**Radio-controlled talking and dancing toy robot**

**Who and why**
- For children of school age who want a robot with a character: it drives, spins on the spot, dances to music, passes speech to and from a handset, and looks back with lit eyes.
- It has a big head with a face, and two arms that a child can pose.

**Volume**
- 100,000 a year.

**Size and mass**
- At most 110 mm wide, 85 mm deep and 150 mm high.
- At most 270 g with cells.

**Performance**
- At least 0.18 m/s on a smooth, level floor with fresh cells.
- Must not fall over when it stops or reverses at full speed, which it does all through a dance.
- Spins on the spot in both directions.
- Arms stay where the child puts them.

**Power**
- Household alkaline cells, 4.5 V in all.
- About 2 W on average while dancing, for 1 hour on a set.

**Use and abuse**
- Indoors. Children hold the wheels, force them round and put cells in backwards; none of this may do harm.
- The cells can be reached only with a tool, and any fastener must stay with its cover.

**Must work with**
- Our 2.4 GHz handset, which is a separate project. It sends commands and carries speech both ways.

**How we make things**
- We are a toy maker with our own plastics moulding shop; metal and electronic parts are bought in.
- Our moulding tools take at most three side actions.
- Assembly is by hand. The power screwdrivers on the line are set for one size of screw.

The designer's answer:

**What a dance asks of the drive**

The dance is made of timed reversals and spins, so each side needs its own reversible wheel. One motor with a swivelling axle would be lighter, but it turns only while reversing and can't spin both ways. I use two driven 40 mm wheels and a free roller 36.5 mm behind them.

A big head makes the toy top-heavy. I estimate 240 g, with the centre of mass 55 mm up and 3.9 mm behind the axle. The three cells, 34.5 g at 21.4 mm behind the axle, give 3.1 mm of that (34.5 × 21.4 / 240), so they go at the very back. Two skids in front clear the floor by 1.2 mm and catch the nod.

To fall over a skid, the centre of mass must rise about 2.6 mm. A dead stop from speed v can lift it by v²/2g, which is 2.6 mm at 0.225 m/s. That is the ceiling on speed, and the brief's 0.18 m/s is the floor.

At top speed that leaves a dead stop no margin, and a reversal is harsher, so the controller must ramp the motors through every start, stop and reversal. The firmware for that isn't in the model yet. The tail lifts when the toy slows from driving forward, or gathers speed backward, by more than 9.81 × 3.9 / 55 = 0.70 m/s². The ramp is to be 0.5 m/s², so a stop from 0.225 m/s takes 0.45 s and a full reversal 0.9 s.

**Slow wheels from a fast little motor**

A 130-size brushed motor runs free at about 11,600 rpm on fresh cells. Stages of 8:30, 10:30, 10:30 and 10:32 give 108:1, so 107 rpm and 0.225 m/s at most. I expect 98 rpm, or 0.21 m/s, on a level floor. With one 10:30 stage fewer, the toy would go three times as fast, with nine times the energy to tip it.

At 0.5 mN m the motor gives 0.5 × 108 × 0.65 = 35 mN m at the wheel. A wheel carries about 1.05 N, so at a friction of 0.5 it slips at 1.05 × 0.5 × 20 = 10.5 mN m. Torque is ample. The trouble is a held wheel, so the control ends each motor pulse at 0.39 A, which caps the wheel at 55 mN m. The last mesh then carries 55 / 8 = 6.9 N, and the 3.4 mm wide teeth of module 0.5 see about 14 MPa (6.9 / (3.4 × 0.5 × 0.3)). Acetal yields at about 65 MPa, so a steady hold needs no slip clutch. The spinning rotor's blow when a wheel is grabbed isn't in that sum and must be worked out.

All three intermediate shafts carry the same 30/10-tooth gear, so one tool makes six gears per toy. They run on 1.5 mm steel pins. Each hardened half axle runs in two greased plain bores, 2.1 mm in the frame and 2.6 mm in the gear cover.

**Fitting two motors between the wheels**

End to end, the motors would push each gear train out by half a motor. The width over the wheels would grow from 86.6 mm by 27.3 to 113.9 mm, past the 110 mm limit. I stack them one above the other, with pinions on opposite sides. The first gear pin stands midway in height between the motors, so both sides share the same gear positions and the covers are mirror images.

The ABS gear frame holds both motors in pockets open to the rear, and a foam pad presses each one home. Two ABS covers close the trains and keep the grease in.

**Cells, and the door that carries the tail**

Three AAA cells give 4.5 V. AA cells would last longer, but at about 23 g each they bring the toy to 275 g, over the limit. The AAAs stand upright side by side in a bay in the rear body shell.

The tail roller has to sit behind the cells, so it is mounted on their door. Three tongues at the door's foot pass through the sill, one M2 screw holds the top, and two inner ribs lead the tail's load up to lugs under the bay's top wall. The screw runs in a brass insert because it is opened often, and a nylon washer keeps it with the door.

A small guard stands beside each plus contact. It stops a cell's flat end 0.6 mm short of the metal, while a pip at least 0.8 mm high reaches past it. Two reverse-polarity transistors back this up when two or three cells are reversed. With one reversed, the set still gives +1.5 V, which they let through, so the guard stands alone.

**A head full of electronics**

Cells and motors fill the body, so the 52 × 52 mm main board stands in the head, with a 28 mm speaker behind it. This costs height of the centre of mass, which the slow gearing pays for. The microphone sits in a silicone boot under the chin, away from the speaker.

The eyes are windows in a 1.5 mm polycarbonate visor, sprayed black except where light should pass. A white reflector spreads one LED behind each eye.

The neck is fixed. An oblong 20 × 14 mm collar on the body has a flange that the two head halves close round, and its shape stops the head from turning.

**Arms that stay put**

Each arm is one acetal moulding whose peg is trapped between the body halves. An O-ring, squeezed by 17%, gives about 30 mN m of friction. The arm weighs about 1.5 g, so its own weight asks for only some 0.2 mN m. A nose on the peg's flange meets the body's deck before the claw can reach the wheel. The arm is its own mirror image and serves both sides.

**Tools for 100,000 a year**

At this volume every plastic piece is injection moulded. Head and body each split at y = 0 into front and rear shells of 2 mm ABS, with a stepped lip at the seam. The black pad on the crown hides the head shells' gate marks. The arm needs the most side actions, three; the rear body shell needs one, for the tongue slots. The intermediate and output gears have sunk webs, so that the gate's stub stays below the running face.

Battery contacts are stamped from 0.3 mm nickel-plated steel. Half axles and the roller pin are headed from wire. Motors, speaker, switch, microphone, fuse, O-rings, gear pins, screws and connectors are bought.

**Wires**

Eight wires pass the neck: two from the cells, four to the motors and two to the microphone. A comb in the neck keeps them clear of the seam. Five more serve speaker and eyes inside the head. The five plugs differ in series or in number of poles, and no wire crosses a moving joint.

**Building it and opening it again**

The gearbox is built first and laid into the rear body shell with the arms. The front shell closes over them. The rear of the head goes on next, the plugs go in, and the face closes the head round the neck. Ears, wheels and wheel discs are pressed or snapped on from the sides, and cells and door come last.

All screws but the door's are alike: eighteen 2.3 × 8 mm tapping screws. The body's four screws lie under the door and the cells, so the cells must be out before anyone can open the body. The head has to come off first.

**Check against the brief**

- Size: met, at 97.2 mm over the ears (110 allowed), 76.3 mm from face to roller (85), and 132.6 mm high (150).
- Mass: met on an estimate of 240 g against 270; to be weighed.
- Speed: 0.21 m/s expected; to be tested.
- Staying upright: not shown until the firmware has the ramp, 0.5 m/s² against the 0.70 that lifts the tail; then to be tested. Wheels that jam at top speed still stop the toy dead, which has no margin if no energy is lost. Slipping wheels help, but the skids must reach further forward to give a margin.
- Spin both ways: met. The wheels' grip gives 2 × 1.05 × 0.5 × 37 = 39 mN m, and the roller's sideways drag takes 0.25 × 0.5 × 36.5 = 4.6.
- Arms hold their pose: met, 30 mN m against 0.2.
- Supply: 4.5 V met. The 2 W and the 1 hour are to be tested; at about 0.5 A the hour takes all that an AAA cell gives, so the dance must draw less, or the brief must allow 275 g for AA cells.
- Held wheel: about 14 MPa in the last teeth against 65; the blow of a sudden grab is to be worked out, and the motor's heating is to be tested.
- Forced wheel: to be tested. With no clutch, I estimate 35 MPa when a hand turns it backward. If teeth strip, the drive needs one.
- Reversed cell: to be tested before release, since the guard supports the flat end on one side only, and a cell charged by its neighbours can leak or burst. The shut door leaves even a 9.5 mm cell only 1.3 mm of play, which tips the flat end's far edge by 0.2 mm (1.3 / 44 × 7) of the 0.6 mm gap.
- Access to cells: met, with a tool and a captive screw.
- Handset link and speech: to be tested with the firmware.
- Three side actions: met. One screw size on the power drivers: met; the door's M2 screw is driven by hand.

One more weak spot: with both motors stalled and the speaker sounding, pulses reach 1.3 A, above the 1.1 A rating of the resettable fuse. It should ride through short pulses, but that needs a test; if it trips, it must give way to one with a higher rating.

design.py (build123d, millimetres) builds the pieces and their assembly, and ends with product, the parts list, where each made piece names the folder of its shop programs. Part 1 of 3:

FILE: design.py
"""Radio-controlled talking and dancing toy robot. The face looks toward -y; the robot's left is +x."""
import functools
import math

from build123d import *


# Mouldings in general
WALL = 2.0  # head and body shells
THIN = 1.3  # inner housings, ribs and sockets
DRAFT, BOSS_DRAFT, SKIN_DRAFT = 1.0, 0.6, 2.0
COVE = 0.6  # radius of inside corners between thin walls
LIP_HEIGHT, LIP_PLAY = 1.5, 0.1  # stepped seam of both pairs of shells, at y = 0
SCREW_D, SCREW_LENGTH, SCREW_HEAD_D = 2.3, 8, 4.4  # one tapping screw throughout
PILOT_D, CLEAR_D, BOSS_D, WELL_D, WELL_FLOOR = 1.9, 2.6, 4.8, 4.8, 1.5
STAKE_D, STAKE_HOLE_D, STAKE_HEAD_D, STAKE_HEAD_H = 2.4, 2.6, 4.2, 1.1  # heat-staked posts

# Head: rows of (y, half width, bottom, top); the rear half is a full dome
HEAD_ROWS = [(0, 44.8, 63.6, 131.0), (-8, 44.6, 63.8, 130.5), (-16, 44.3, 64.0, 129.6), (-24, 43.9, 64.4, 128.3), (-36, 43.1, 65.3, 125.8)]
HEAD_FULL, BACK_FULL = 3.8, 3.0  # exponents of the sections and of the dome
HEAD_BACK = 29
FACE_Y, FACE_Z, FACE_R, BEZEL_ROLL = -33, 88.5, 130, 3.2  # the face is part of a sphere
VISOR_HALF, VISOR_BOTTOM, VISOR_TOP, VISOR_FULL = 39.2, 70.8, 124.2, 4.2
VISOR_T, VISOR_SUNK, FACE_FLOOR_T = 1.5, 0.2, 1.5
VISOR_STAKES = [(x, z) for x in (-22, 22) for z in (76.5, 118.5)]
EYES = [(-18.5, 98, 29), (22, 98, 20)]  # x, z, diameter of the lit field behind each eye
HEAD_SCREWS = [(x, z) for x in (-32, 32) for z in (81, 113)]
HEAD_BOSS_Y = 1
GROOVE_W, GROOVE_DEPTH, GROOVE_X = 0.8, 0.3, 30.3  # panel line over the crown and round the back
BACK_PANEL_HALF, BACK_PANEL_Z, BACK_PANEL_R = 25, 81, 6
PAD_Y, PAD_BASE, PAD_TOP_FACE, PAD_Z, PAD_LEG_X = -1.5, (36.6, 13.6), (31.4, 9.8), (131.6, 132.6), 9
EAR_Y, EAR_Z, EAR_BASE_R, EAR_TOP_R, EAR_X = -1.7, 95.3, 16.9, 13.7, (44.5, 47.4)
EAR_CAP_R, EAR_CAP_X, EAR_CAP_APEX, EAR_CAP_EDGE = 12.8, 46.1, 48.6, 0.7
EAR_HOOK_Z, EAR_CATCH_X = 6.5, 41.2  # the caps snap into the seam
LEG_W, LEG_T, FOOT_LENGTH, FOOT_T = 4, 1.8, 4, 1.4  # the pad's legs, caught in the seam
STRAP_W, STRAP_T, STRAP_ROOT_Y, STRAP_RISE = 8.8, 1.2, -16, 0.4
STRAP_PATH = [(33, -25.3, 3), (40.5, -22.7, 3), (41.1, -14, 3), (30, -14, 3)]  # circles in plan, round which the strap runs from ear to visor

# Body: rows of (z, half width, depth to the front, depth to the back, exponent of the front)
BODY_ROWS = [(4.2, 24.5, 3.0, 13, 3.5), (6, 27.4, 10.0, 19, 4.0), (9, 29.8, 16.3, 23, 4.8), (14, 31.7, 22.0, 25.2, 5.2),
             (22, 32.6, 25.1, 25.9, 5.2), (30, 32.5, 24.9, 26, 5.0), (38, 31.1, 22.7, 25.9, 4.8), (46, 27.8, 18.4, 25.6, 4.4),
             (53, 24.6, 14.6, 24.2, 4.0), (59, 23.4, 12.4, 21, 3.8), (64, 23.4, 12.0, 17, 3.8)]
BACK_FULLER = 1.25  # the back's exponent is so many times the front's
KEEL_Z, DECK_Z = 4.4, 63.2
NECK_SIZE, NECK_FLANGE, NECK_R, NECK_GRIP, NECK_FLANGE_T, NECK_PLAY = (20, 14), 3, 4, 3.2, 1.7, 0.2  # keyed hollow collar
COMB_X, COMB_Y, COMB_T, COMB_SLOT = (-6, -2, 2, 6), (1.8, 4.6), 1.5, 1  # a comb in the neck keeps four pairs of wires behind the seam
SKID_X, SKID_T, SKID_TOP, SKID_TIP, SKID_HEEL = 27.5, 2.0, (-18.9, 14), (-17.6, 1.2), (3, 2.6)
SHOULDER_Z, COLLAR_D, COLLAR_X, PEG_D = 56.6, 11, 26.6, 5.4
CHEST_T, CHEST_EDGE_R, WAVE_EDGE_R = 2.0, 1.5, 0.5
CHEST_OUTLINE = [(0, 16.6), (7, 17.5), (11.6, 20.4), (14.1, 25), (14.5, 30), (13.2, 36), (11.3, 42), (10.4, 47), (11.1, 51.5),
                 (13.2, 54.7), (16.2, 57.3), (18.6, 60.5), (19.4, 66)]
CHEST_STAKES = [(-9, 22.5), (9, 22.5), (0, 41.4)]
WAVE_Z, WAVE_W, WAVES = 41.6, 1.7, [(3.3, 19), (6.6, 26), (9.9, 27)]  # centre, width, and (radius, half angle) of the three arcs
BELLY_Z, BELLY_R, BELLY_SEAT_Y, BELLY_TOP_Y, STUD_R, STUD_APEX_Y = 30.2, 7.9, -24.0, -26.7, 4.2, -28.2

# Arms, measured from the shoulder axis
ARM_FLANGE_D, ARM_FLANGE_X, ARM_FLANGE_T, ARM_PLAY, ARM_LUG_R = 7.6, 20.9, 1.4, 0.2, 1.2
O_RING, RING_X, RING_GROOVE = (5, 1.5), 23.5, (7.9, 2)  # squeezed 17%, its drag of about 30 mN m keeps the pose
ELBOW_X, ELBOW_R, ARM_SPLAY = 30, 3.0, 5
ARM_CORES = (2.4, 2)  # diameters of the hollows in forearm and peg
PALM, PALM_W, PALM_H, PALM_CHAMFER, FINGER_T = (14, 21.2), 5.8, 6, 1.2, 2.9  # the palm is an eight-sided block, from one reach to the other
FINGER = [(13.6, 2.4), (18.7, 7), (27.1, 7), (27.1, 4.5), (21, 4.5), (19.4, 2.4)]  # (reach, height)
CLAW_DRAFT, CLAW_CORNER_R = 3, 0.5  # the draft runs both ways from the claw's middle plane
ARM_LIFT, ARM_RANGE = {-1: -12, 1: 3}, (-37, 10)

# Wheels; x is measured from the robot's middle
WHEEL_R, TREAD_X, TREAD_RIBS, TREAD_DEPTH, TREAD_GAP = 20, (34, 40), 36, 0.6, 1.1
DISC_R, DISC_SEAT_X, DISC_EDGE_X, DISC_HUB_R, DISC_HUB_X, DISC_APEX_X = 16.7, 39, 40.2, 5.9, (41.8, 42.9), 43.3
SLOT_R, SLOT_W, SLOTS, SPOKE_SUNK = (6.8, 14.6), (2.8, 2), 4, 0.4
SLOT_ANGLES = {-1: 92, 1: 110}
WEB_X, HUB_X, HUB_D = (35.3, 36.6), (33.3, 41.6), 4.8
HOOK_T, HOOK_W, HOOK_BARB, HOOK_PLAY, DISC_BARB_W = 1.15, 3.6, 0.35, 0.2, 1.3  # snaps of wheel discs and ear caps
GATE_ROOM = 0.5  # for the stub that a gate leaves

# Battery bay and door, on the back. Cells and motors lie far back, so that the robot stands on its tail
CELL_D, CELL_LENGTH, CELL_PITCH = 10.3, 44.3, 11.4  # AAA cell, IEC LR03 (10.5 x 44.5 at most; plus pip 3.8 across at most, 0.8 high at least)
PACK_HALF, PACK_R, PACK_Y = 18.7, 7, (14.7, 26.8)  # the box on the back that holds the bay
BAY_HALF, BAY_Z = 17.1, (6.0, 56.2)
DOOR_T, DOOR_SCREW_Z, DOOR_PLAY, DOOR_LUG, DOOR_RIB = 2, 59.6, 0.1, (3, 2), (1.3, 3.2)
TONGUE_W, TONGUE_T, TONGUE_Z, TONGUE_PLAY = 3.4, 1.6, (4.7, 9.5), 0.15  # three tongues, half a cell's pitch apart
DOOR_SCREW, KEEPER = (2, 6), (4, 0.4)  # diameter and length of the M2 screw and of its retaining washer
INSERT = (3, 4)  # the hole that the M2 heat-set insert asks for (d + 1.0), and its length
BADGE_Z, BADGE_SIZE = 38, (20, 26)  # the shield that stands in relief on the door
ROLLER_D, ROLLER_W, ROLLER_Y, ROLLER_WEB, ROLLER_PIN, CHEEK_R = 14, 6.4, 36.5, 1.8, (2, 10), 2.8
CONTACT_T, CONTACT_W, CONTACT_H, CONTACT_SLOT = 0.3, 10.4, 8.4, 0.5
DIMPLE_D, DIMPLE_H, GUARD_W, GUARD_T, GUARD_GAP = 2.6, 0.6, 3, 1, 2.3  # a guard beside each plus contact passes a cell's pip and holds off its flat end
MARK_Z, MARK_SIZE, MARK_DEPTH = (22, 44), (4, 0.9), 0.25  # plus and minus in the bay's floor
TAB_W, TAB_OFFSET, TAB_SLOT, TAB_EYE, TAB_HOLE_D = 2, 3.2, (2.4, 1.1), 4, 0.9
TABS = {1: (-1, 65, 5), 2: (1, 90, 2.2)}  # side, bend and straight length of the tab, on a contact for one cell and for two
SPRING_D, SPRING_WIRE, SPRING_FREE = 5.5, 0.5, 8.5
BODY_SCREWS = [(side * x, z, y) for x, z, y in ((11.7, DOOR_SCREW_Z, 1.7), (CELL_PITCH / 2, 13.4, -9.5)) for side in (-1, 1)]  # x, z, and y of the boss's tip

# Drives: 8:30, twice 10:30 and 10:32 give 108:1. Running free on fresh cells, 11600 rpm becomes 107 rpm and 0.225 m/s,
MODULE, PRESSURE_ANGLE, SHIFT, BACKLASH = 0.5, 20, 0.3, 0.06
MOTOR_TEETH, SMALL_TEETH, LARGE_TEETH, OUTPUT_TEETH = 8, 10, 30, 32
GEAR_W, OUTPUT_W, GEAR_GAP, GEAR_PLAY, FIRST_GEAR_X = 1.9, 3.4, 0.6, 0.15, 15.8
GEAR_RECESS, OUTPUT_RECESS = (2.1, 5.7, 0.6), (2.3, 6, 1.4)  # radii and depth of the sunk web, in which the gate's stub lies
GEAR_PIN, GEAR_BORE, PIN_SUNK, PIN_BORES = (1.5, 10), 1.58, (1.6, 2.2, 2.7), (1.55, 1.6)  # how far each pin reaches past its gear into the frame; bores in frame and cover
AXLE_D, JOURNAL_D, AXLE_X, AXLE_CHAMFER, AXLE_PLAY, END_PLAY = 2, 2.5, (17, 40), 0.3, 0.1, 0.35
KNURL_BORE = 1.98  # a knurl's crests, 2.18 across, bite 0.2 into it
MOTOR_D, MOTOR_FLATS, MOTOR_CAN, MOTOR_LENGTH, MOTOR_COLLAR = 20.1, 15.1, 25, 27.3, (6.15, 1.7)  # FA-130 outline
MOTOR_SHAFT, MOTOR_STUB, MOTOR_PLAY, MOTOR_Z, MOTOR_PITCH = 6, 1.3, 0.1, 34.6, 16.3  # the shaft stands so far out of the front and of the back
PINION_CAP, SECOND_PIN_ANGLE = 0.9, 205
FRAME_X, COVER_T, COVER_GAP, COVER_EDGE_R = (MOTOR_LENGTH / 2 + MOTOR_PLAY / 2, 15.4), 1.2, 0.45, 2
COVER_SCREW_Y, COVER_SCREW_Z, COVER_EAR_R, COVER_EAR_T, SPIGOT_D = 8.6, (10.6, 53.1), 3, 2.4, 3.9
COVER_NOSE_D, COVER_NOSE_X, COVER_BOSS_X = 5, (30, 32.6), 9.7

# Electrics
BOARD_T, BOARD_SIZE, BOARD_Y, BOARD_Z = 1.2, (52, 52), 10.2, 95.5
BOARD_R, BOARD_HOLE_D, SWITCH_HOLE_D = 3, 2.7, 1.3
BOARD_SCREWS, BOARD_RESTS = [(-22, 84), (22, 84)], [(-23.5, 108.5), (23.5, 108.5)]
SERIES = {"XH": (2.5, 2.45, 3.4, 2.35, 7, 1), "PH": (2, 1.95, 2.8, 1.7, 6, 0.75), "ZH": (1.5, 1.5, 2.2, 1.3, 4.5, 0.7)}
SOCKETS = {"Battery": ("XH", 2, 4.2, 80), "Motor": ("PH", 4, -6.5, 80), "Microphone": ("ZH", 2, -10.2, 73.5),
           "Speaker": ("PH", 2, -21.5, 90.5), "Eye": ("PH", 3, 21, 93)}  # series, poles, x, z
SOCKET_WALL, PLUG_PROUD = 0.5, 2
SWITCH_Z, SWITCH_SIZE, SWITCH_PITCH, SWITCH_TRAVEL, LEVER_W = 74, (13, 6.6, 6.6), 4.7, 4, 2.4
SWITCH_RECESS, SWITCH_FLOOR_Y, KNOB, OVERTRAVEL = (22, 11), 20, (7, 5.4), 0.4
SPEAKER_D, SPEAKER_Z, SPEAKER_Y, SPEAKER_H, MAGNET_D, SPEAKER_SCREW_X = 28, 100, 24, 5, 13, 19.5
FOAM_D, FOAM_T, FOAM_FITTED = 10, 3, 2
FUSE_SIZE, FUSE_Y, FUSE_Z, FUSE_PITCH, FUSE_LEAD_D = (3, 9, 7.4), 4.5, 10.2, 5, 0.5
EYE_BOARD, EYE_BOARD_X, EYE_BOARD_Y, EYE_SCREWS = (52, 18), 2, -17, [(4, 93), (4, 103)]
REFLECTOR_Y, LED_WINDOW_D = -24.2, 6
EYE_WIRE_X, EYE_WIRE_Z = (12, 14.5, 17), 93
MIC_D, MIC_H, MIC_Z, MIC_Y, BOOT_D, BOOT_LIP = 6, 2.7, 57, -7.4, 8, (0.5, 1)
PORT_Z, PORT_SIZE = 60.3, (4, 1.4)  # the microphone's port, under the chin
WIRE_D = 0.9  # 28 AWG

# Sizes that follow from those above
SIDES = (-1, 1)
RING_ANGLES = [math.pi * (k / 16 - 0.5) for k in range(32)]
NECK_FLOOR_Z = DECK_Z + NECK_GRIP
NECK_WALL = 1.7
BAY_FLOOR_Y = PACK_Y[0] + THIN
CELL_Y = (BAY_FLOOR_Y + PACK_Y[1]) / 2
DOOR_Y = PACK_Y[1] + DOOR_T
AXLE = (0, WHEEL_R)
EAR = (EAR_Y, EAR_Z)
PAD_FOOT_Z = HEAD_ROWS[0][3] - WALL - 0.25
FIRST_CENTRES, CENTRES, LAST_CENTRES = (MODULE * teeth / 2 for teeth in (MOTOR_TEETH + LARGE_TEETH, SMALL_TEETH + LARGE_TEETH, SMALL_TEETH + OUTPUT_TEETH))
MOTOR_Y = PACK_Y[0] - FOAM_FITTED - MOTOR_D / 2
MOTORS = [(MOTOR_Y, MOTOR_Z + side * MOTOR_PITCH / 2) for side in SIDES]  # the lower one drives the right wheel
FIRST_PIN = (MOTOR_Y - math.sqrt(FIRST_CENTRES ** 2 - (MOTOR_PITCH / 2) ** 2), MOTOR_Z)
COVER_SCREWS = [(COVER_SCREW_Y, z) for z in COVER_SCREW_Z]
GEAR_LENGTH = GEAR_W + GEAR_GAP + OUTPUT_W
GEAR_X = [FIRST_GEAR_X + k * (GEAR_W + GEAR_GAP) for k in range(3)]
PIN_X = [x - sunk for x, sunk in zip(GEAR_X, PIN_SUNK)]
PINION_X = (MOTOR_LENGTH / 2 + MOTOR_COLLAR[1] + 0.25, MOTOR_LENGTH / 2 + MOTOR_SHAFT + PINION_CAP)
JOURNAL_X = (GEAR_X[2] + GEAR_LENGTH, HUB_X[0] - 0.4)
POCKET_FRONT_Y = MOTOR_Y - MOTOR_D / 2 - MOTOR_PLAY / 2
CELLS = [(-1, CELL_PITCH), (1, 0), (-1, -CELL_PITCH)]  # which way each cell's plus end points, and its x
TAB_X = CELL_PITCH + TAB_OFFSET
DOOR_SILL_Z = BAY_Z[0] + DOOR_PLAY
TONGUE_X = [k * CELL_PITCH / 2 for k in (-1, 0, 1)]
TONGUE_Y = (PACK_Y[1] - TONGUE_PLAY - TONGUE_T, PACK_Y[1] - TONGUE_PLAY)
SLIDER_Y = (BOARD_Y + SWITCH_SIZE[2] + 0.2, SWITCH_FLOOR_Y - 1.8)
CLAMP_Y = SPEAKER_Y - SPEAKER_H - FOAM_FITTED
INSERT_Y = PACK_Y[1] - KEEPER[1]
TAB_ROOT = THIN - CONTACT_T  # from the plate's edge to the tab's bend
SPRING_FITTED = BAY_Z[1] - BAY_Z[0] - 2 * CONTACT_T - DIMPLE_H - CELL_LENGTH


def slope(degrees):
    return math.tan(math.radians(degrees))


def polar(centre, radius, degrees):
    return centre[0] + radius * math.cos(math.radians(degrees)), centre[1] + radius * math.sin(math.radians(degrees))


def across(axis, at=0.0):
    """The plane square to an axis; on it x has (y, z), y has (x, z) and z has (x, y)."""
    return {"x": Plane.YZ.offset(at), "y": Plane.XZ.offset(-at), "z": Plane.XY.offset(at)}[axis]


def turned(axis, spot, *steps):
    """A round boss or hole along an axis, through steps of (place, diameter)."""
    def point(at, r):
        return across(axis, at).from_local_coords((spot[0] + r, spot[1]))
    corners = [point(steps[0][0], 0), *(point(at, d / 2) for at, d in steps), point(steps[-1][0], 0)]
    return Solid.revolve(Face(Wire.make_polygon(corners)), 360, Axis(corners[0], across(axis).z_dir))


def post(axis, spot, d, tip, root, draft=BOSS_DRAFT):
    """A drafted boss or core pin, d across at its tip."""
    return turned(axis, spot, (tip, d), (root, d + 2 * abs(root - tip) * slope(draft)))


def hull(circles, grow=0.0):
    """The outline round circles (u, v, radius), given anticlockwise."""
    circles, runs, edges = [(Vector(u, v), r + grow) for u, v, r in circles], [], []
    for (a, ra), (b, rb) in zip(circles, circles[1:] + circles[:1]):
        out = (b - a).normalized().rotate(Axis.Z, -math.degrees(math.acos((ra - rb) / (b - a).length)))
        runs.append((a + out * ra, b + out * rb))
    for (start, end), (onward, _) in zip(runs, runs[1:] + runs[:1]):
        edges += [Edge.make_line(start, end), Edge.make_tangent_arc(end, end - start, onward)]
    return Wire(edges)


def oblong(w, h, r, u=0.0, v=0.0):
    """The corner circles of a rounded rectangle."""
    return [(u + i * (w / 2 - r), v + j * (h / 2 - r), r) for i, j in ((1, -1), (1, 1), (-1, 1), (-1, -1))]


def block(axis, circles, start, end, draft=0.0, grow=0.0):
    """A rounded block whose outline shrinks by the draft from start to end."""
    shrink = abs(end - start) * slope(draft)
    return Solid.make_loft([across(axis, start) * hull(circles, grow), across(axis, end) * hull(circles, grow - shrink)], ruled=True)


def prism(axis, corners, start, end):
    """A polygon drawn out along an axis."""
    near, far = across(axis, start), across(axis, end)
    return Solid.extrude(near * Face(Wire.make_polygon(corners)), far.origin - near.origin)


def brick(xs, ys, zs):
    return Solid.make_box(*(abs(b - a) for a, b in (xs, ys, zs)), Plane((min(xs), min(ys), min(zs))))


def wedge(xs, zs, start, end, draft=DRAFT):
    """A square block along y that shrinks by the draft from start to end."""
    def rim(y, s):
        return Wire.make_polygon([(x, y, z) for x, z in ((min(xs) + s, min(zs) + s), (max(xs) - s, min(zs) + s), (max(xs) - s, max(zs) - s), (min(xs) + s, max(zs) - s))])
    return Solid.make_loft([rim(start, 0), rim(end, abs(end - start) * slope(draft))], ruled=True)


def common(shape, *others):
    for other in others:
        shape = shape.intersect(other)
        shape = Compound(shape.solids()) if len(shape.solids()) > 1 else shape.solids()[0]
    return shape


def full_circle(angle, power):
    """A point of a unit outline that is a circle at power 2 and nears a square as the power grows."""
    c, s = math.cos(angle), math.sin(angle)
    size = (abs(c) ** power + abs(s) ** power) ** (1 / power)
    return c / size, s / size


def ring(points):
    return Wire([Edge.make_spline(list(points), periodic=True, parameters=list(range(len(points) + 1)))])


def screen(y, half, bottom, top, power):
    """A television-shaped section across y."""
    return ring([Vector(half * u, y, (top + bottom) / 2 + (top - bottom) / 2 * v) for u, v in (full_circle(angle, power) for angle in RING_ANGLES)])


def blend(rows, at):
    """The row at any place, on smooth curves through the given rows that never overshoot them."""
    rates = [[(v - u) / (b[0] - a[0]) for u, v in zip(a, b)] for a, b in zip(rows, rows[1:])]
    slopes = [rates[0], *([2 * p * q / (p + q) if p * q > 0 else 0 for p, q in zip(a, b)] for a, b in zip(rates, rates[1:])), rates[-1]]
    k = sum((at - row[0]) * (rows[1][0] - rows[0][0]) > 0 for row in rows[1:-1])
    h = rows[k + 1][0] - rows[k][0]
    t = (at - rows[k][0]) / h
    return [(1 + 2 * t) * (1 - t) ** 2 * a + t * (1 - t) ** 2 * h * p + t * t * (3 - 2 * t) * b + t * t * (t - 1) * h * q
            for a, b, p, q in zip(rows[k], rows[k + 1], slopes[k], slopes[k + 1])]


def face_ball(inset=0.0):
    return Solid.make_sphere(FACE_R - inset, Plane((0, FACE_Y + FACE_R, FACE_Z)))


def face_y(x, z, inset=0.0):
    return FACE_Y + FACE_R - math.sqrt((FACE_R - inset) ** 2 - x * x - (z - FACE_Z) ** 2)


def head_line(angle, inset):
    """Points on the front skin from the seam, over the rolled bezel, to the middle of the face."""
    u, v = full_circle(angle, HEAD_FULL)

    def on_side(y):
        _, half, bottom, top = blend(HEAD_ROWS, y)
        return Vector((half - inset) * u, y, (top + bottom) / 2 + ((top - bottom) / 2 - inset) * v)

    def on_face(share):
        x, z = (a + (b - a) * share for a, b in zip((corner.X, corner.Z), polar((0, FACE_Z), 8, math.degrees(angle))))
        return Vector(x, face_y(x, z, inset), z)

    corner = on_side(FACE_Y)
    for _ in range(6):
        corner = on_side(face_y(corner.X, corner.Z, inset))
    roll = BEZEL_ROLL / (on_face(1) - corner).length
    start, end = on_side(corner.Y + BEZEL_ROLL), on_face(roll)
    return [*(on_side(start.Y * share) for share in (0, 0.14, 0.28, 0.42, 0.55, 0.67, 0.77, 0.86, 0.94)),
            *(start * (1 - t) ** 2 + corner * (2 * t * (1 - t)) + end * t * t for t in (0, 0.19, 0.35, 0.5, 0.65, 0.81, 1)),
            *(on_face(roll + (1 - roll) * share) for share in (0.06, 0.14, 0.24, 0.36, 0.5, 0.66, 0.83, 1))]


@functools.cache
def head_front(inset=0.0):
    """The skin of the head's front half."""
    return Solid.make_loft([ring(points) for points in zip(*(head_line(angle, inset) for angle in RING_ANGLES))])


@functools.cache
def head_room(inset, face_inset, past):
    """The room inside the front half; past carries it on beyond the seam."""
    rows = [blend(HEAD_ROWS, past + (HEAD_ROWS[-1][0] - past) * k / 4) for k in range(5)]
    return common(Solid.make_loft([screen(y, half - inset, bottom + inset, top - inset, HEAD_FULL) for y, half, bottom, top in rows]), face_ball(face_inset))


@functools.cache
def head_rear(inset=0.0, past=0.0):
    """The skin of the head's rear half."""
    _, half, bottom, top = HEAD_ROWS[0]
    middle, sections = (top + bottom) / 2, []
    for k in range(22):
        size, depth = full_circle(math.radians(4 * k), BACK_FULL)
        y = depth * (HEAD_BACK - inset) if k else -past
        wide, high = ((s - inset - y * slope(SKIN_DRAFT * 0.75)) * size for s in (half, top - middle))
        sections.append(screen(y, wide, middle - high, middle + high, HEAD_FULL - (HEAD_FULL - BACK_FULL) * depth ** 2))
    return Solid.make_loft(sections)


def body_row(z, inset):
    """Half width, both depths and the exponent of the body at a height, on a surface inset from the skin."""
    turns = [math.radians(a) for a in range(-90, 91, 3)]
    near = [(blend(BODY_ROWS, min(max(z + inset * math.sin(t), BODY_ROWS[0][0]), BODY_ROWS[-1][0])), inset * math.cos(t)) for t in turns]
    return [*((min if inset > 0 else max)(row[i] - off for row, off in near) for i in (1, 2, 3)), blend(BODY_ROWS, max(z, BODY_ROWS[0][0]))[4]]


def body_section(z, side, inset, past):
    half, front, back, power = body_row(z, inset)
    depth, power, lean = *((front, power) if side < 0 else (back, power * BACK_FULLER)), slope(SKIN_DRAFT)
    points = [Vector(u * (half - lean * depth * v), side * depth * v, z) for u, v in (full_circle(math.pi * k / 16, power) for k in range(17))]
    points[-1] = Vector(-half, 0, z)
    ways = [Vector(-lean, way * side, 0) * (depth * math.pi / 16) for way in (1, -1)]
    corners = [points[-1], *([Vector(-half, -side * past, z), Vector(half, -side * past, z)] if past else []), points[0]]
    return Wire([Edge.make_spline(points, ways, parameters=list(range(17)), scale=False), *(Edge.make_line(a, b) for a, b in zip(corners, corners[1:]))])


def decks(side, inset=0.0):
    """What lies between the body's keel and its deck, both drafted from the seam."""
    fall = 40 * slope(BOSS_DRAFT)
    low, high = KEEL_Z + inset, DECK_Z - inset
    return prism("x", [(-side * 8, low - fall / 5), (side * 40, low + fall), (side * 40, high - fall), (-side * 8, high + fall / 5)], -50, 50)


@functools.cache
def pear(side, inset=0.0, past=0.0):
    """The skin of the body's front (-1) or rear (1) half, before keel and deck are cut."""
    low, high = BODY_ROWS[0][0] + inset, BODY_ROWS[-1][0]
    return Solid.make_loft([body_section(low + (high - low) * (k / 19) ** 1.5, side, inset, past) for k in range(20)])


@functools.cache
def body_half(side, inset=0.0, past=0.0):
    return common(pear(side, inset, past), decks(side, inset))


def belly_y(x, z, inset=0.0):
    half, front, _, power = body_row(z, inset)
    return -front * (1 - abs(x / half) ** power) ** (1 / power)


def seam_plug(half_skin, start, end):
    """The seam face of a half skin, drawn out along y: it gives the lip and its rebate."""
    seam = max((f for f in half_skin.faces() if abs(f.center().Y) < 1e-3), key=lambda f: f.area)
    return Solid.extrude(seam.translate((0, start, 0)), (0, end - start, 0))


def half_space(side):
    return brick((-60, 60), (0, side * 60), (-10, 150))


def stake(spot, root, seat, staked=True):
    """A post along y whose end is melted into a head on the seat; before that it stands longer, with the same volume."""
    steps = [(root, STAKE_D), (seat, STAKE_D), (seat, STAKE_HEAD_D), (seat + 0.5, STAKE_HEAD_D), (seat + STAKE_HEAD_H, STAKE_D)]
    headed = turned("y", spot, *steps)
    return headed if staked else post("y", spot, STAKE_D - 0.1, root + headed.volume / (math.pi * STAKE_D ** 2 / 4), root)


def visor_seat(spot):
    return face_y(*spot, VISOR_SUNK + VISOR_T + FACE_FLOOR_T) + 1


def chest_seat(spot):
    return belly_y(spot[0], spot[1] + STAKE_HEAD_D / 2, WALL) + 0.4


def well(spot, floor, mouth):
    """The hole in which a screw's head sinks, from behind."""
    return post("y", spot, WELL_D, floor + WELL_FLOOR, mouth)


def well_tube(spot, floor, root):
    return post("y", spot, WELL_D + 2.4, floor, root)


def pilot(axis, spot, mouth, end):
    """A cored hole for a tapping screw, with its lead-in."""
    way = math.copysign(1, end - mouth)
    return turned(axis, spot, (mouth, CLEAR_D), (mouth + way * 0.4, PILOT_D), (end, PILOT_D - 2 * abs(end - mouth) * slope(BOSS_DRAFT)))


def neck_seat(side):
    """The flat-bottomed boss under the head, and the floor above it, which the neck's groove clasps."""
    rise = 40 * slope(BOSS_DRAFT)
    floor = prism("x", [(-side * 8, 50), (side * 40, 50), (side * 40, NECK_FLOOR_Z + rise), (-side * 8, NECK_FLOOR_Z - rise / 5)], -50, 50)
    above_deck = prism("x", [(0, DECK_Z), (side * 40, DECK_Z + rise), (side * 40, 70), (0, 70)], -50, 50)
    return common(block("z", oblong(46, 25, 11, 0, 1), DECK_Z - 1, NECK_FLOOR_Z + 0.6), above_deck), floor


def neck_hole(top=NECK_FLOOR_Z + 1, bottom=DECK_Z - 1):
    return block("z", oblong(*NECK_SIZE, NECK_R), bottom, top, grow=0.1)


def head_lip(play, start, end):
    """What lies within the middle of the head's wall at the seam: it gives the lip and its rebate."""
    (_, half, bottom, top), inset = HEAD_ROWS[0], WALL / 2 + play
    return Solid.make_loft([screen(y, half - inset, bottom + inset, top - inset, HEAD_FULL) for y in (start, end)], ruled=True)


def leg_notches(top=135):
    """Notches in the front shell's rim for the legs of the top pad."""
    half = LEG_W / 2 + 0.1
    return [brick((side * PAD_LEG_X - half, side * PAD_LEG_X + half), (-LEG_T - 0.1, 5), (126, top)) for side in SIDES]


def ear_holes(reach=50):
    """The openings in the seam that the ear caps snap into."""
    return [brick((side * 40, side * reach), (-HOOK_W / 2 - 0.1, HOOK_W / 2 + 0.1), (EAR_Z - EAR_HOOK_Z, EAR_Z + EAR_HOOK_Z)) for side in SIDES]


def ear_ribs():
    """The ribs inside the front shell, behind which the ear caps' hooks catch."""
    return [wedge((side * EAR_CATCH_X, side * 46), (EAR_Z + way * (EAR_HOOK_Z - 0.1), EAR_Z + way * (EAR_HOOK_Z + 1.2)), LIP_HEIGHT + 0.1, -28, -BOSS_DRAFT) for side in SIDES for way in SIDES]


def strap_band(play=0.0):
    return wedge((VISOR_HALF - 0.1 + GATE_ROOM - 11 * play, 52), (EAR_Z - STRAP_W / 2 - play, EAR_Z + STRAP_W / 2 + play), STRAP_ROOT_Y + play, -30, -BOSS_DRAFT)


def strap_core(inset):
    return block("z", STRAP_PATH, EAR_Z - 8, EAR_Z + 8, grow=-inset)


def visor_outline(play=0.0):
    return Solid.extrude(Face(screen(-36, VISOR_HALF - play, VISOR_BOTTOM + play, VISOR_TOP - play, VISOR_FULL)), (0, 16, 0))


def crown_groove(side):
    """The panel line that runs from the visor's corner back over the crown."""
    lines = [head_line(math.radians(a), GROOVE_DEPTH) for a in range(40, 71, 3)]
    floor = [blend([tuple(line[k]) for line in lines], GROOVE_X)[1:] for k in range(18)]
    edge = Edge.make_spline(floor)
    outline = Wire([edge, *Wire.make_polygon([floor[-1], (-36, floor[-1][1]), (-36, 135), (1, 135), (1, floor[0][1]), floor[0]], close=False).edges()])
    return Solid.extrude(across("x", side * GROOVE_X - GROOVE_W / 2) * Face(outline), (GROOVE_W, 0, 0))


def make_head_front_shell():
    boss, floor = neck_seat(-1)
    with BuildPart() as room:
        add(head_room(WALL, VISOR_SUNK + VISOR_T + FACE_FLOOR_T, 3))
        fillet(room.faces().filter_by(GeomType.SPHERE).edges(), WALL / 2)
        add(floor, mode=Mode.SUBTRACT)
        add([post("y", spot, BOSS_D, HEAD_BOSS_Y, -30) for spot in HEAD_SCREWS], mode=Mode.SUBTRACT)
        add([post("y", spot, BOSS_D, EYE_BOARD_Y - THIN, -32) for spot in EYE_SCREWS], mode=Mode.SUBTRACT)
        add([post("y", spot, STAKE_HEAD_D + 1, visor_seat(spot), -32) for spot in VISOR_STAKES], mode=Mode.SUBTRACT)
        add([wedge((side * 40.6, side * 46), (EAR_Z - EAR_HOOK_Z - 0.5, EAR_Z + EAR_HOOK_Z + 0.5), -28, STRAP_ROOT_Y + 1.5) for side in SIDES], mode=Mode.SUBTRACT)
        add(ear_ribs(), mode=Mode.SUBTRACT)
    channel = strap_band(0.1) - strap_core(STRAP_T)
    with BuildPart() as shell:
        add(head_front())
        add([crown_groove(side) for side in SIDES], mode=Mode.SUBTRACT)
        add(boss)
        add(head_lip(LIP_PLAY / 2, 0, LIP_HEIGHT))
        add(room.part, mode=Mode.SUBTRACT)
        add(visor_outline() - face_ball(VISOR_SUNK + VISOR_T), mode=Mode.SUBTRACT)
        add([channel, channel.mirror(Plane.YZ), neck_hole(), *leg_notches(), *ear_holes()], mode=Mode.SUBTRACT)
        with BuildSketch(across("y", -22)):  # light windows behind the eyes
            for x, z, d in EYES:
                with Locations((x, z)):
                    Circle(d / 2)
        extrude(amount=14, mode=Mode.SUBTRACT)
        add([post("y", spot, STAKE_HOLE_D, -20, -36, 0) for spot in VISOR_STAKES], mode=Mode.SUBTRACT)
        add([pilot("y", spot, HEAD_BOSS_Y, -6.8) for spot in HEAD_SCREWS], mode=Mode.SUBTRACT)
        add([post("y", spot, 2.4, -8, -32) for spot in HEAD_SCREWS], mode=Mode.SUBTRACT)  # the long bosses are cored from under the visor
        add([pilot("y", spot, EYE_BOARD_Y - THIN, -29) for spot in EYE_SCREWS], mode=Mode.SUBTRACT)
    return shell.part


def switch_recess():
    return block("y", oblong(*SWITCH_RECESS, 1, 0, SWITCH_Z), SWITCH_FLOOR_Y, HEAD_BACK + 2, -DRAFT)


def make_head_rear_shell():
    boss, floor = neck_seat(1)
    speaker = (0, SPEAKER_Z)
    with BuildPart() as line:
        with BuildSketch(across("y", -1)) as outline:
            Polygon((BACK_PANEL_HALF, BACK_PANEL_Z), (BACK_PANEL_HALF, 121), (GROOVE_X, 128), (GROOVE_X, 140),
                    (-GROOVE_X, 140), (-GROOVE_X, 128), (-BACK_PANEL_HALF, 121), (-BACK_PANEL_HALF, BACK_PANEL_Z), align=None)
            fillet(outline.vertices().group_by(Axis.Y)[0] + outline.vertices().group_by(Axis.Y)[1], BACK_PANEL_R)
            offset(amount=GROOVE_W / 2, kind=Kind.INTERSECTION)
            offset(amount=-GROOVE_W, kind=Kind.INTERSECTION, mode=Mode.SUBTRACT)
        extrude(amount=-HEAD_BACK - 3)
        add(head_rear(GROOVE_DEPTH, 2), mode=Mode.SUBTRACT)
    with BuildPart() as room:  # all that is inside
        add(head_rear(WALL, 1))
        add(floor, mode=Mode.SUBTRACT)
        add([well_tube(spot, HEAD_BOSS_Y, HEAD_BACK) for spot in HEAD_SCREWS], mode=Mode.SUBTRACT)
        add([post("y", spot, BOSS_D, BOARD_Y, HEAD_BACK) for spot in BOARD_SCREWS], mode=Mode.SUBTRACT)
        add([post("y", spot, 2.4, BOARD_Y, HEAD_BACK) for spot in BOARD_RESTS], mode=Mode.SUBTRACT)
        add([post("y", (side * SPEAKER_SCREW_X, SPEAKER_Z), BOSS_D, CLAMP_Y, HEAD_BACK) for side in SIDES], mode=Mode.SUBTRACT)
        seat = turned("y", speaker, (21, SPEAKER_D + 0.8), (22, SPEAKER_D + 0.2), (SPEAKER_Y, SPEAKER_D + 0.2), (SPEAKER_Y, SPEAKER_D - 2), (HEAD_BACK + 1, SPEAKER_D - 2.3))
        add(post("y", speaker, SPEAKER_D + 2.7, 21.5, HEAD_BACK) - seat, mode=Mode.SUBTRACT)
        add(block("y", oblong(*SWITCH_RECESS, 1, 0, SWITCH_Z), SWITCH_FLOOR_Y - 1.6, HEAD_BACK, -DRAFT, 1.6), mode=Mode.SUBTRACT)
    with BuildPart() as shell:
        add(head_rear())
        add(line.part, mode=Mode.SUBTRACT)
        add(boss)
        add(room.part, mode=Mode.SUBTRACT)
        add(head_lip(-LIP_PLAY / 2, -1, LIP_HEIGHT + 0.2) - block("y", oblong(76, 43, 4, 0, 97), -2, 3), mode=Mode.SUBTRACT)
        add([neck_hole(), switch_recess(), *ear_holes(), *(well(spot, HEAD_BOSS_Y, HEAD_BACK) for spot in HEAD_SCREWS)], mode=Mode.SUBTRACT)
        add([post("y", spot, CLEAR_D, 0, 5, 0) for spot in HEAD_SCREWS], mode=Mode.SUBTRACT)
        add([pilot("y", spot, BOARD_Y, 24.8) for spot in BOARD_SCREWS], mode=Mode.SUBTRACT)
        add([pilot("y", (side * SPEAKER_SCREW_X, SPEAKER_Z), CLAMP_Y, 26.3) for side in SIDES], mode=Mode.SUBTRACT)
        with BuildSketch(across("y", SWITCH_FLOOR_Y - 2)):
            with Locations((0, SWITCH_Z)):
                RectangleRounded(KNOB[0] + SWITCH_TRAVEL + 2 * OVERTRAVEL, KNOB[1] + 0.4, 0.5)
        extrude(amount=-3, mode=Mode.SUBTRACT)
        with BuildSketch(across("y", SPEAKER_Y)):  # sound holes
            with Locations(speaker):
                Circle(0.8)
                for row in (1, 2):
                    with PolarLocations(4.2 * row, 6 * row):
                        Circle(0.8)
        extrude(amount=-6, mode=Mode.SUBTRACT)
    return shell.part


def make_visor(staked=True):
    """Moulded in lime light-diffusing PC, and sprayed opaque black through a mask that leaves the eyes' rings and pixels bare:
    they look lime by day, and only they glow when lit."""
    with BuildPart() as visor:
        add(visor_outline(0.1))
        add(face_ball(VISOR_SUNK), mode=Mode.INTERSECT)
        add(face_ball(VISOR_SUNK + VISOR_T), mode=Mode.SUBTRACT)
        add([stake(spot, face_y(*spot, VISOR_SUNK + VISOR_T / 2), visor_seat(spot), staked) for spot in VISOR_STAKES])
    return visor.part


def make_top_pad():
    with BuildPart() as pad:
        for z, size, r in zip(PAD_Z, (PAD_BASE, PAD_TOP_FACE), (4, 2.2)):
            with BuildSketch(across("z", z)):
                with Locations((0, PAD_Y)):
                    RectangleRounded(*size, r)
        loft(ruled=True)
        extrude(pad.faces().sort_by(Axis.Z)[0], amount=2.5)
        add([head_front(-0.02), head_lip(-WALL / 2 - 0.02, 0, 10)], mode=Mode.SUBTRACT)
        add(block("z", oblong(7, 7, 1), 129, HEAD_ROWS[0][3] + 0.4, DRAFT), mode=Mode.SUBTRACT)  # room for the shells' gate marks
        for side in SIDES:
            with BuildSketch(across("x", side * PAD_LEG_X)):
                Polygon((0, PAD_Z[0] + 0.5), (-LEG_T, PAD_Z[0] + 0.5), (-LEG_T, PAD_FOOT_Z - FOOT_T), (FOOT_LENGTH, PAD_FOOT_Z - FOOT_T),
                        (FOOT_LENGTH, PAD_FOOT_Z), (0, PAD_FOOT_Z), align=None)
            extrude(amount=LEG_W / 2, both=True)
    return pad.part


@functools.cache
def make_left_ear_ring():
    band = strap_band()
    with BuildPart() as rim:
        add(turned("x", EAR, (40, 2 * EAR_BASE_R - 0.2), (EAR_X[0], 2 * EAR_BASE_R), (EAR_X[1], 2 * EAR_TOP_R)))
        add([head_front(-0.08) - band, head_rear(-0.08)], mode=Mode.SUBTRACT)
        add(common(strap_core(0), band))
        add(strap_core(STRAP_T - 0.06), mode=Mode.SUBTRACT)
        add(common(turned("x", EAR, (EAR_X[0], 2 * EAR_BASE_R - 0.8), (EAR_X[0] + 2 * STRAP_RISE, 2 * EAR_BASE_R - 0.8), (EAR_X[1], 2 * (EAR_TOP_R + 2 * STRAP_RISE))),
                   brick((40, 50), (-30, EAR_Y), (EAR_Z - STRAP_W / 2, EAR_Z + STRAP_W / 2))))  # the strap runs on up the cone
        add(turned("x", EAR, (39, 21.2), (EAR_CAP_X, 21.2), (EAR_CAP_X, 2 * EAR_CAP_R + 0.2), (50, 2 * EAR_CAP_R + 0.4)), mode=Mode.SUBTRACT)
    return rim.part


def make_right_ear_ring():
    with BuildPart() as rim:
        add(make_left_ear_ring())
        mirror(about=Plane.YZ, mode=Mode.REPLACE)
    return rim.part


def make_ear_cap():
    """Its axis is x, through the origin. Its two hooks pass the ring and snap into the head, which holds both."""
    back, catch = EAR_HOOK_Z - 0.05, EAR_CATCH_X - HOOK_PLAY
    with BuildPart() as cap:
        with BuildSketch() as profile:
            with BuildLine():
                Polyline((EAR_CAP_APEX, 0), (EAR_CAP_X, 0), (EAR_CAP_X, EAR_CAP_R), (EAR_X[1] + EAR_CAP_EDGE, EAR_CAP_R))
                TangentArc((EAR_CAP_APEX, 0), (EAR_X[1] + EAR_CAP_EDGE, EAR_CAP_R), tangent=(0, 1))
            make_face()
            fillet(profile.vertices().group_by(Axis.Y)[-1].sort_by(Axis.X)[-1], EAR_CAP_EDGE)
        revolve(axis=Axis.X)
        with BuildSketch(across("y", -EAR_Y)):
            Polygon((EAR_CAP_X, back), (catch, back), (catch, EAR_HOOK_Z + HOOK_BARB), (catch - 0.3, EAR_HOOK_Z + HOOK_BARB), (catch - 1.4, back - 0.1),
                    (catch - 1.4, back - HOOK_T + 0.1), (EAR_CAP_X, back - HOOK_T), align=None)
            mirror(about=Plane.XZ)
        extrude(amount=HOOK_W / 2, both=True)
        split(bisect_by=across("y", EAR_CAP_R + 0.1 - GATE_ROOM), keep=Keep.TOP)  # a flat for the gate
    return cap.part


def neck(side):
    """Half of the collar on the deck, with the flange that the head closes round; two crush ribs take up its play."""
    rise, rib_d, rib_length = 40 * slope(BOSS_DRAFT), 0.6, 4
    low, high = NECK_FLOOR_Z + NECK_PLAY, NECK_FLOOR_Z + NECK_PLAY + NECK_FLANGE_T
    flange = common(block("z", oblong(*NECK_SIZE, NECK_R), low - 1, high + 1, grow=NECK_FLANGE),
                    prism("x", [(0, low), (side * 40, low + rise), (side * 40, high - rise), (0, high)], -30, 30))
    ribs = [post("y", (way * (NECK_SIZE[0] + NECK_FLANGE) / 2, NECK_FLOOR_Z + rib_d / 2 + rib_length * slope(BOSS_DRAFT)), rib_d, side * rib_length, 0) for way in SIDES]
    return [common(block("z", oblong(*NECK_SIZE, NECK_R), DECK_Z - 1, low + 0.6), half_space(side)), flange, *ribs]


def collars(side):
    hoops = [turned("x", (0, SHOULDER_Z), (way * 22, COLLAR_D), (way * COLLAR_X, COLLAR_D)) for way in SIDES]
    return [common(hoop.fillet(2.2, hoop.edges().filter_by(GeomType.CIRCLE).sort_by(lambda e: abs(e.center().X))[-1:]), half_space(side)) for hoop in hoops]


def seam_holes(half, reach=40):
    """The openings that both body shells share: neck, shoulders and axles. In either half they open toward the seam."""
    holes = [block("z", oblong(*NECK_SIZE, NECK_R), DECK_Z - WALL - 0.5, 40 + reach, grow=-NECK_WALL)]
    for z, d, start, end in ((SHOULDER_Z, PEG_D + ARM_PLAY, 20, reach), (SHOULDER_Z, RING_GROOVE[0], RING_X - RING_GROOVE[1] / 2, RING_X + RING_GROOVE[1] / 2),
                             (WHEEL_R, COVER_NOSE_D + 0.1, 28, reach)):
        holes += [block("x", [(0, z, d / 2), (-half * 4, z, d / 2)], side * start, side * end) for side in SIDES]
    return holes


def flange_seats(half):
    """A flat face and a rib inside each shoulder, between which the arm's flange turns."""
    inner = ARM_FLANGE_X - ARM_FLANGE_T - ARM_PLAY
    seats = (((ARM_FLANGE_X + ARM_PLAY, COLLAR_X), SHOULDER_Z - RING_GROOVE[0] / 2 - 1), ((inner - 1.6, inner), SHOULDER_Z))
    return [wedge([side * x for x in xs], (low, DECK_Z), 0, half * 20, -BOSS_DRAFT) for xs, low in seats for side in SIDES]


def body_lip(play, start, end):
    """What lies within the middle of the body's wall at the seam: it gives the lip and its rebate, which stop short of the shoulders."""
    shoulders = [brick((side * (ARM_FLANGE_X - 4.4 - play), side * 30), (-2, 3), (SHOULDER_Z - COLLAR_D / 2 - 1 - play, DECK_Z + 1)) for side in SIDES]
    return seam_plug(body_half(-1, (WALL + play + LIP_HEIGHT * slope(SKIN_DRAFT)) / 2), start, end) - shoulders


def skid(side):
    corners = [(SKID_TIP[0] + 1.2, SKID_TIP[1] + 1.2, 1.2), (SKID_HEEL[0], SKID_HEEL[1] + 1.2, 1.2), (SKID_HEEL[0], SKID_TOP[1] + 2, 1.2), (SKID_TOP[0] + 1.1, SKID_TOP[1] + 1, 1.2)]
    fin = common(block("x", corners, side * 24, side * 31), wedge((side * SKID_X - SKID_T / 2 - 0.2, side * SKID_X + SKID_T / 2 + 0.2), (-5, 25), 6, -22, BOSS_DRAFT))
    return common(fin.fillet(0.7, [e for f in fin.faces().sort_by(lambda f: f.area)[-2:] for e in f.edges()]), half_space(-1))


def waves(width):
    """The three arcs on the chest, drawn out along y."""
    with BuildPart() as arcs:
        with BuildSketch(across("y", -14)):
            for radius, angle in WAVES:
                SlotArc(Edge.make_three_point_arc(*(polar((0, WAVE_Z), radius, 90 + k * angle) for k in (-1, 0, 1))), width)
        extrude(amount=12)
    return arcs.part


def sound_port():
    return block("y", oblong(*PORT_SIZE, 0.6, 0, PORT_Z), -9.6, -17, -DRAFT)


def make_body_front_shell():
    belly, mic = (0, BELLY_Z), (0, MIC_Z)
    with BuildPart() as room:  # all that is inside
        add(body_half(-1, WALL, 3))
        add(flange_seats(-1), mode=Mode.SUBTRACT)
        add([post("y", (x, z), BOSS_D, y, -26) for x, z, y in BODY_SCREWS], mode=Mode.SUBTRACT)
        add([post("y", spot, STAKE_HEAD_D + 0.8, chest_seat(spot), -26) for spot in CHEST_STAKES], mode=Mode.SUBTRACT)
        add(post("y", belly, 2 * (BELLY_R + GATE_ROOM + 1), BELLY_SEAT_Y + WALL, -26), mode=Mode.SUBTRACT)
        add(post("y", mic, BOOT_D + 2.3, MIC_Y + MIC_H + 0.4, -17) - post("y", mic, BOOT_D - 0.35, -18, -3), mode=Mode.SUBTRACT)
        add([wedge((side * (MIC_D / 2 - BOOT_LIP[0]), side * (BOOT_D / 2 + 0.2)), (MIC_Z - 2.7, MIC_Z + 2.7), -17, MIC_Y - BOOT_LIP[1], BOSS_DRAFT) for side in SIDES], mode=Mode.SUBTRACT)  # the boot's seat
        add([wedge((side * 10.3, side * 11.7), (39.5, 46), -24, POCKET_FRONT_Y - THIN - 0.05, BOSS_DRAFT) for side in SIDES], mode=Mode.SUBTRACT)
    with BuildPart() as shell:
        add(body_half(-1))
        add([*collars(-1), *neck(-1), *(skid(side) for side in SIDES), body_lip(LIP_PLAY, -0.5, LIP_HEIGHT)])
        add(common(waves(WAVE_W - 0.2), pear(-1, 0.4 - CHEST_T)))
        add(post("y", belly, 2 * BELLY_R, BELLY_SEAT_Y, -20))
        add([post("y", (x, z), BOSS_D, y, 0) for x, z, y in BODY_SCREWS if y > 0])
        add(room.part, mode=Mode.SUBTRACT)
        add(post("y", belly, 2 * (BELLY_R + GATE_ROOM), BELLY_SEAT_Y, -28), mode=Mode.SUBTRACT)
        add(seam_holes(-1), mode=Mode.SUBTRACT)
        add([post("y", spot, STAKE_HOLE_D, -15, -28, 0) for spot in (*CHEST_STAKES, belly)], mode=Mode.SUBTRACT)
        add([pilot("y", (x, z), y, belly_y(x, z, WALL) - 0.2) for x, z, y in BODY_SCREWS], mode=Mode.SUBTRACT)
        add(sound_port(), mode=Mode.SUBTRACT)
    return shell.part


def pack_outline(inset=0.0, low=KEEL_Z - 0.2):
    half, high = PACK_HALF - inset, DECK_Z + 0.2 - 2 * inset
    return [(half - 2, low + 2, 2), (half - PACK_R, high - PACK_R, PACK_R), (PACK_R - half, high - PACK_R, PACK_R), (2 - half, low + 2, 2)]


def bay(grow=0.0, floor=BAY_FLOOR_Y, mouth=DOOR_Y + 1):
    return block("y", oblong(2 * BAY_HALF, BAY_Z[1] - BAY_Z[0], 0.4, 0, sum(BAY_Z) / 2), floor, mouth, -BOSS_DRAFT, grow)


def tongue_slots(bottom=2):
    """Slots through the sill; the lip behind them is as wide as the door is thick."""
    half = TONGUE_W / 2 + 0.2
    return [brick((x - half, x + half), (TONGUE_Y[0] - 0.3, PACK_Y[1]), (bottom, BAY_Z[0] + 0.2)) for x in TONGUE_X]

def wire_comb():
    z, half = (DECK_Z - WALL, DECK_Z - WALL + COMB_T), NECK_SIZE[0] / 2 - NECK_WALL / 2
    slots = [wedge((x - COMB_SLOT / 2, x + COMB_SLOT / 2), (z[0] - 1, z[1] + 1), COMB_Y[1], 0, -DRAFT) for x in COMB_X]
    return wedge((-half, half), z, NECK_SIZE[1] / 2 - NECK_WALL + 0.4, COMB_Y[0], BOSS_DRAFT) - slots


def polarity_marks():
    with BuildPart() as marks:
        with BuildSketch(across("y", BAY_FLOOR_Y)):
            for way, x in CELLS:
                with Locations(*((x, z) for z in MARK_Z)):
                    Rectangle(*MARK_SIZE)
                with Locations((x, MARK_Z[way > 0])):
                    Rectangle(*MARK_SIZE, rotation=90)
        extrude(amount=MARK_DEPTH)
    return marks.part


def make_body_rear_shell():
    (low, high), front, floor = BAY_Z, PACK_Y[0], BAY_FLOOR_Y
    with BuildPart() as room:  # all that is inside
        add(body_half(1, WALL, 3))
        add(flange_seats(1), mode=Mode.SUBTRACT)
        add(wedge((-TAB_X - 1.6, TAB_X + 1.6), (low - 0.2, 10), -1, floor, BOSS_DRAFT))
        add(wedge((-PACK_HALF + 0.3, PACK_HALF - 0.3), (0, 70), PACK_Y[1] + 2, front, BOSS_DRAFT), mode=Mode.SUBTRACT)
        fillet(room.edges().filter_by(lambda e: e.length > 20 and abs(e.center().Y - front) < 0.01 and abs(e.center().X) > BAY_HALF), 2 * COVE)
        add([well_tube((x, z), y, floor - 0.2) for x, z, y in BODY_SCREWS], mode=Mode.SUBTRACT)
        add([wedge((side * (FRAME_X[1] - THIN), side * FRAME_X[1]), (MOTOR_Z - 3, MOTOR_Z + 3), floor, COVER_SCREW_Y + COVER_EAR_R + 0.05) for side in SIDES], mode=Mode.SUBTRACT)  # they back the gear frame
    with BuildPart() as hollow:
        add(bay())
        add([wedge((side * CELL_PITCH / 2 - 0.65, side * CELL_PITCH / 2 + 0.65), (17.5, 48), front, floor + 3.5) for side in SIDES], mode=Mode.SUBTRACT)
        fillet(hollow.edges().filter_by(lambda e: e.length > 20 and abs(e.center().Y - floor) < 0.01 and abs(e.center().X) > 1), COVE)
        for wall_z, way in ((low, 1), (high, -1)):  # a square seat for the contacts, posts that hold them, and the rib that parts them
            add(common(bay(), brick((-PACK_HALF, PACK_HALF), (floor, DOOR_Y), (wall_z - way, wall_z + way * TAB_SLOT[1]))))
            keeps = [(side * a, side * b) for a, b in ((CELL_PITCH / 2 - 1.7, CELL_PITCH / 2 + 1.7), (TAB_X + TAB_SLOT[0] / 2 + 0.05, BAY_HALF + 1)) for side in SIDES]
            add([brick(xs, (front, floor + 1.9), (wall_z + way * CONTACT_SLOT, wall_z + way * (CONTACT_SLOT + THIN))) for xs in keeps], mode=Mode.SUBTRACT)
            add(brick((-way * CELL_PITCH / 2 - 0.45, -way * CELL_PITCH / 2 + 0.45), (front, floor + 1.9), (wall_z - way, wall_z + way * 1.5)), mode=Mode.SUBTRACT)
        add([brick((x - GUARD_W / 2, x + GUARD_W / 2), (front, CELL_Y - GUARD_GAP), [BAY_Z[way > 0] - way * rise for rise in (CONTACT_SLOT, CONTACT_SLOT + GUARD_T)])
             for way, x in CELLS], mode=Mode.SUBTRACT)
        add(polarity_marks())
    with BuildPart() as shell:
        add([pear(1), block("y", pack_outline(), 0, DOOR_Y, BOSS_DRAFT)])
        add(brick((-30, 30), (PACK_Y[1], 30), (low, 70)), mode=Mode.SUBTRACT)  # the door's place, above the sill
        add(decks(1), mode=Mode.INTERSECT)
        fillet(shell.edges().filter_by(GeomType.BSPLINE).filter_by(lambda e: PACK_HALF - PACK_R - 1 < abs(e.center().X) < PACK_HALF and 10 < e.center().Y < PACK_Y[1] - 0.3
                                                                   and KEEL_Z + 0.3 < e.center().Z < DECK_Z - 0.4), COVE)  # where the box leaves the skin
        add([*collars(1), *neck(1)])
        add(body_lip(-LIP_PLAY, -1, LIP_HEIGHT + 0.2), mode=Mode.SUBTRACT)
        add(room.part, mode=Mode.SUBTRACT)
        add([well_tube((x, z), y, floor - 0.2) for x, z, y in BODY_SCREWS if y < 0])
        add([hollow.part, *seam_holes(1), *tongue_slots()], mode=Mode.SUBTRACT)
        add(wire_comb())
        add([well((x, z), y, PACK_Y[1] + 1 if y > 0 else floor + 1) for x, z, y in BODY_SCREWS], mode=Mode.SUBTRACT)
        add([post("y", (x, z), CLEAR_D, y - 1, y + 3, 0) for x, z, y in BODY_SCREWS], mode=Mode.SUBTRACT)
        add([brick((side * TAB_X - TAB_SLOT[0] / 2, side * TAB_X + TAB_SLOT[0] / 2), (front - 1, floor + 0.01), (z, z + way * TAB_SLOT[1]))
             for z, way in ((low, 1), (high, -1)) for side in SIDES], mode=Mode.SUBTRACT)
        seat = INSERT_Y - INSERT[1]  # hole for the heat-set insert, under the washer's recess
        add(turned("y", (0, DOOR_SCREW_Z), (PACK_Y[1], KEEPER[0] + 0.4), (INSERT_Y, KEEPER[0] + 0.4), (INSERT_Y, INSERT[0]), (seat, INSERT[0] - 0.08), (seat, 2.4), (seat - 1, 2.3)), mode=Mode.SUBTRACT)
        add([post("y", (0, DOOR_SCREW_Z), 4, seat - 1 - THIN, 1), *(post("y", (side * 5.8, DOOR_SCREW_Z), 3.6, PACK_Y[1] - WALL, 1) for side in SIDES)], mode=Mode.SUBTRACT)
    return shell.part


def chest_outline(grow=0.0):
    half = [(x + grow * bool(x), z - grow * (z < 21)) for x, z in CHEST_OUTLINE]
    edge = Edge.make_spline([(-x, -32, z) for x, z in half[:0:-1]] + [(x, -32, z) for x, z in half])
    return Solid.extrude(Face(Wire([edge, Edge.make_line(edge @ 1, edge @ 0)])), (0, 27, 0))


def make_chest_panel(staked=True):
    with BuildPart() as panel:
        add(common(pear(-1, -CHEST_T), chest_outline()))
        front = panel.faces().filter_by(GeomType.BSPLINE).sort_by(Axis.Y)[0]
        fillet(front.edges().filter_by(lambda e: e.center().Z < 62), CHEST_EDGE_R)
        add([pear(-1, -0.02), brick((-30, 30), (-40, 0), (DECK_Z - 0.1, 70)), sound_port()], mode=Mode.SUBTRACT)
        add(waves(WAVE_W), mode=Mode.SUBTRACT)
        fillet(panel.edges(Select.LAST).filter_by(lambda e: e.center().Z > WAVE_Z and e.distance_to(front) < 0.01 and e.length > 1 and (e @ 0.5).Y < belly_y((e @ 0.5).X, (e @ 0.5).Z) - CHEST_T * 0.9), WAVE_EDGE_R)
        add(turned("y", (0, BELLY_Z), (-18, 2 * BELLY_R + 0.4), (-25.6, 2 * BELLY_R + 0.4), (-28, 2 * BELLY_R + 5)), mode=Mode.SUBTRACT)
        add([stake(spot, belly_y(*spot) - 0.9, chest_seat(spot), staked) for spot in CHEST_STAKES])
    return panel.part


def make_belly_ring():
    """Its axis is y, through the origin."""
    with BuildPart() as rim:
        with BuildSketch():
            with BuildLine():
                Polyline((STUD_R + 0.1, BELLY_TOP_Y), (STUD_R + 0.1, BELLY_TOP_Y + 1), (STAKE_HOLE_D / 2, BELLY_TOP_Y + 1), (STAKE_HOLE_D / 2, BELLY_SEAT_Y),
                         (BELLY_R, BELLY_SEAT_Y), (BELLY_R, BELLY_SEAT_Y - 1.3))
                TangentArc((STUD_R + 0.1, BELLY_TOP_Y), (BELLY_R, BELLY_SEAT_Y - 1.3), tangent=(1, 0.05))
            make_face()
        revolve(axis=Axis.Y)
    return rim.part


def make_belly_stud(staked=True):
    """The black middle of the belly ring; its post holds the ring to the shell."""
    with BuildPart() as stud:
        with BuildSketch():
            with BuildLine():
                Polyline((0, STUD_APEX_Y), (0, BELLY_TOP_Y + 1), (STUD_R, BELLY_TOP_Y + 1), (STUD_R, BELLY_TOP_Y))
                TangentArc((0, STUD_APEX_Y), (STUD_R, BELLY_TOP_Y), tangent=(1, 0))
            make_face()
        revolve(axis=Axis.Y)
        add(stake((0, 0), BELLY_TOP_Y, BELLY_SEAT_Y + WALL, staked))
    return stud.part


def forearm_plane():
    """Its x runs out along the forearm from the shoulder axis, its y is up, and its normal points inward."""
    start = polar((ELBOW_X, -ELBOW_R), ELBOW_R, ARM_SPLAY)
    along = Vector(math.sin(math.radians(ARM_SPLAY)), -math.cos(math.radians(ARM_SPLAY)), 0)
    return Plane(Vector(*start) - along * ELBOW_R, along, along.cross(Vector(0, 0, 1)))


def arm_flange():
    """Its nose points back, and meets the underside of the deck before the claw can reach the wheel."""
    drop = math.radians(-ARM_RANGE[0])
    reach = (DECK_Z - WALL - SHOULDER_Z - ARM_LUG_R) / (math.sin(drop) + math.cos(drop) * slope(BOSS_DRAFT))
    return block("x", [(0, 0, ARM_FLANGE_D / 2), (reach, 0, ARM_LUG_R)], ARM_FLANGE_X - ARM_FLANGE_T, ARM_FLANGE_X)


def arm_cores(grow=0.0, beyond=0.0):
    """The hollow of forearm and palm, which is open behind the elbow, and that of the peg, which is open in the flange."""
    mouth, middle, end = (forearm_plane().to_local_coords(Vector(x, 0, 0)) for x in (ARM_FLANGE_X - ARM_FLANGE_T - 0.5, RING_X, ELBOW_X))
    return [post("x", (0, 0), ARM_CORES[0] + 2 * grow, PALM[1] - WALL + grow, -ELBOW_R - beyond), post("z", (middle.X, 0), ARM_CORES[1] + 2 * grow, end.Z - grow, mouth.Z + beyond)]
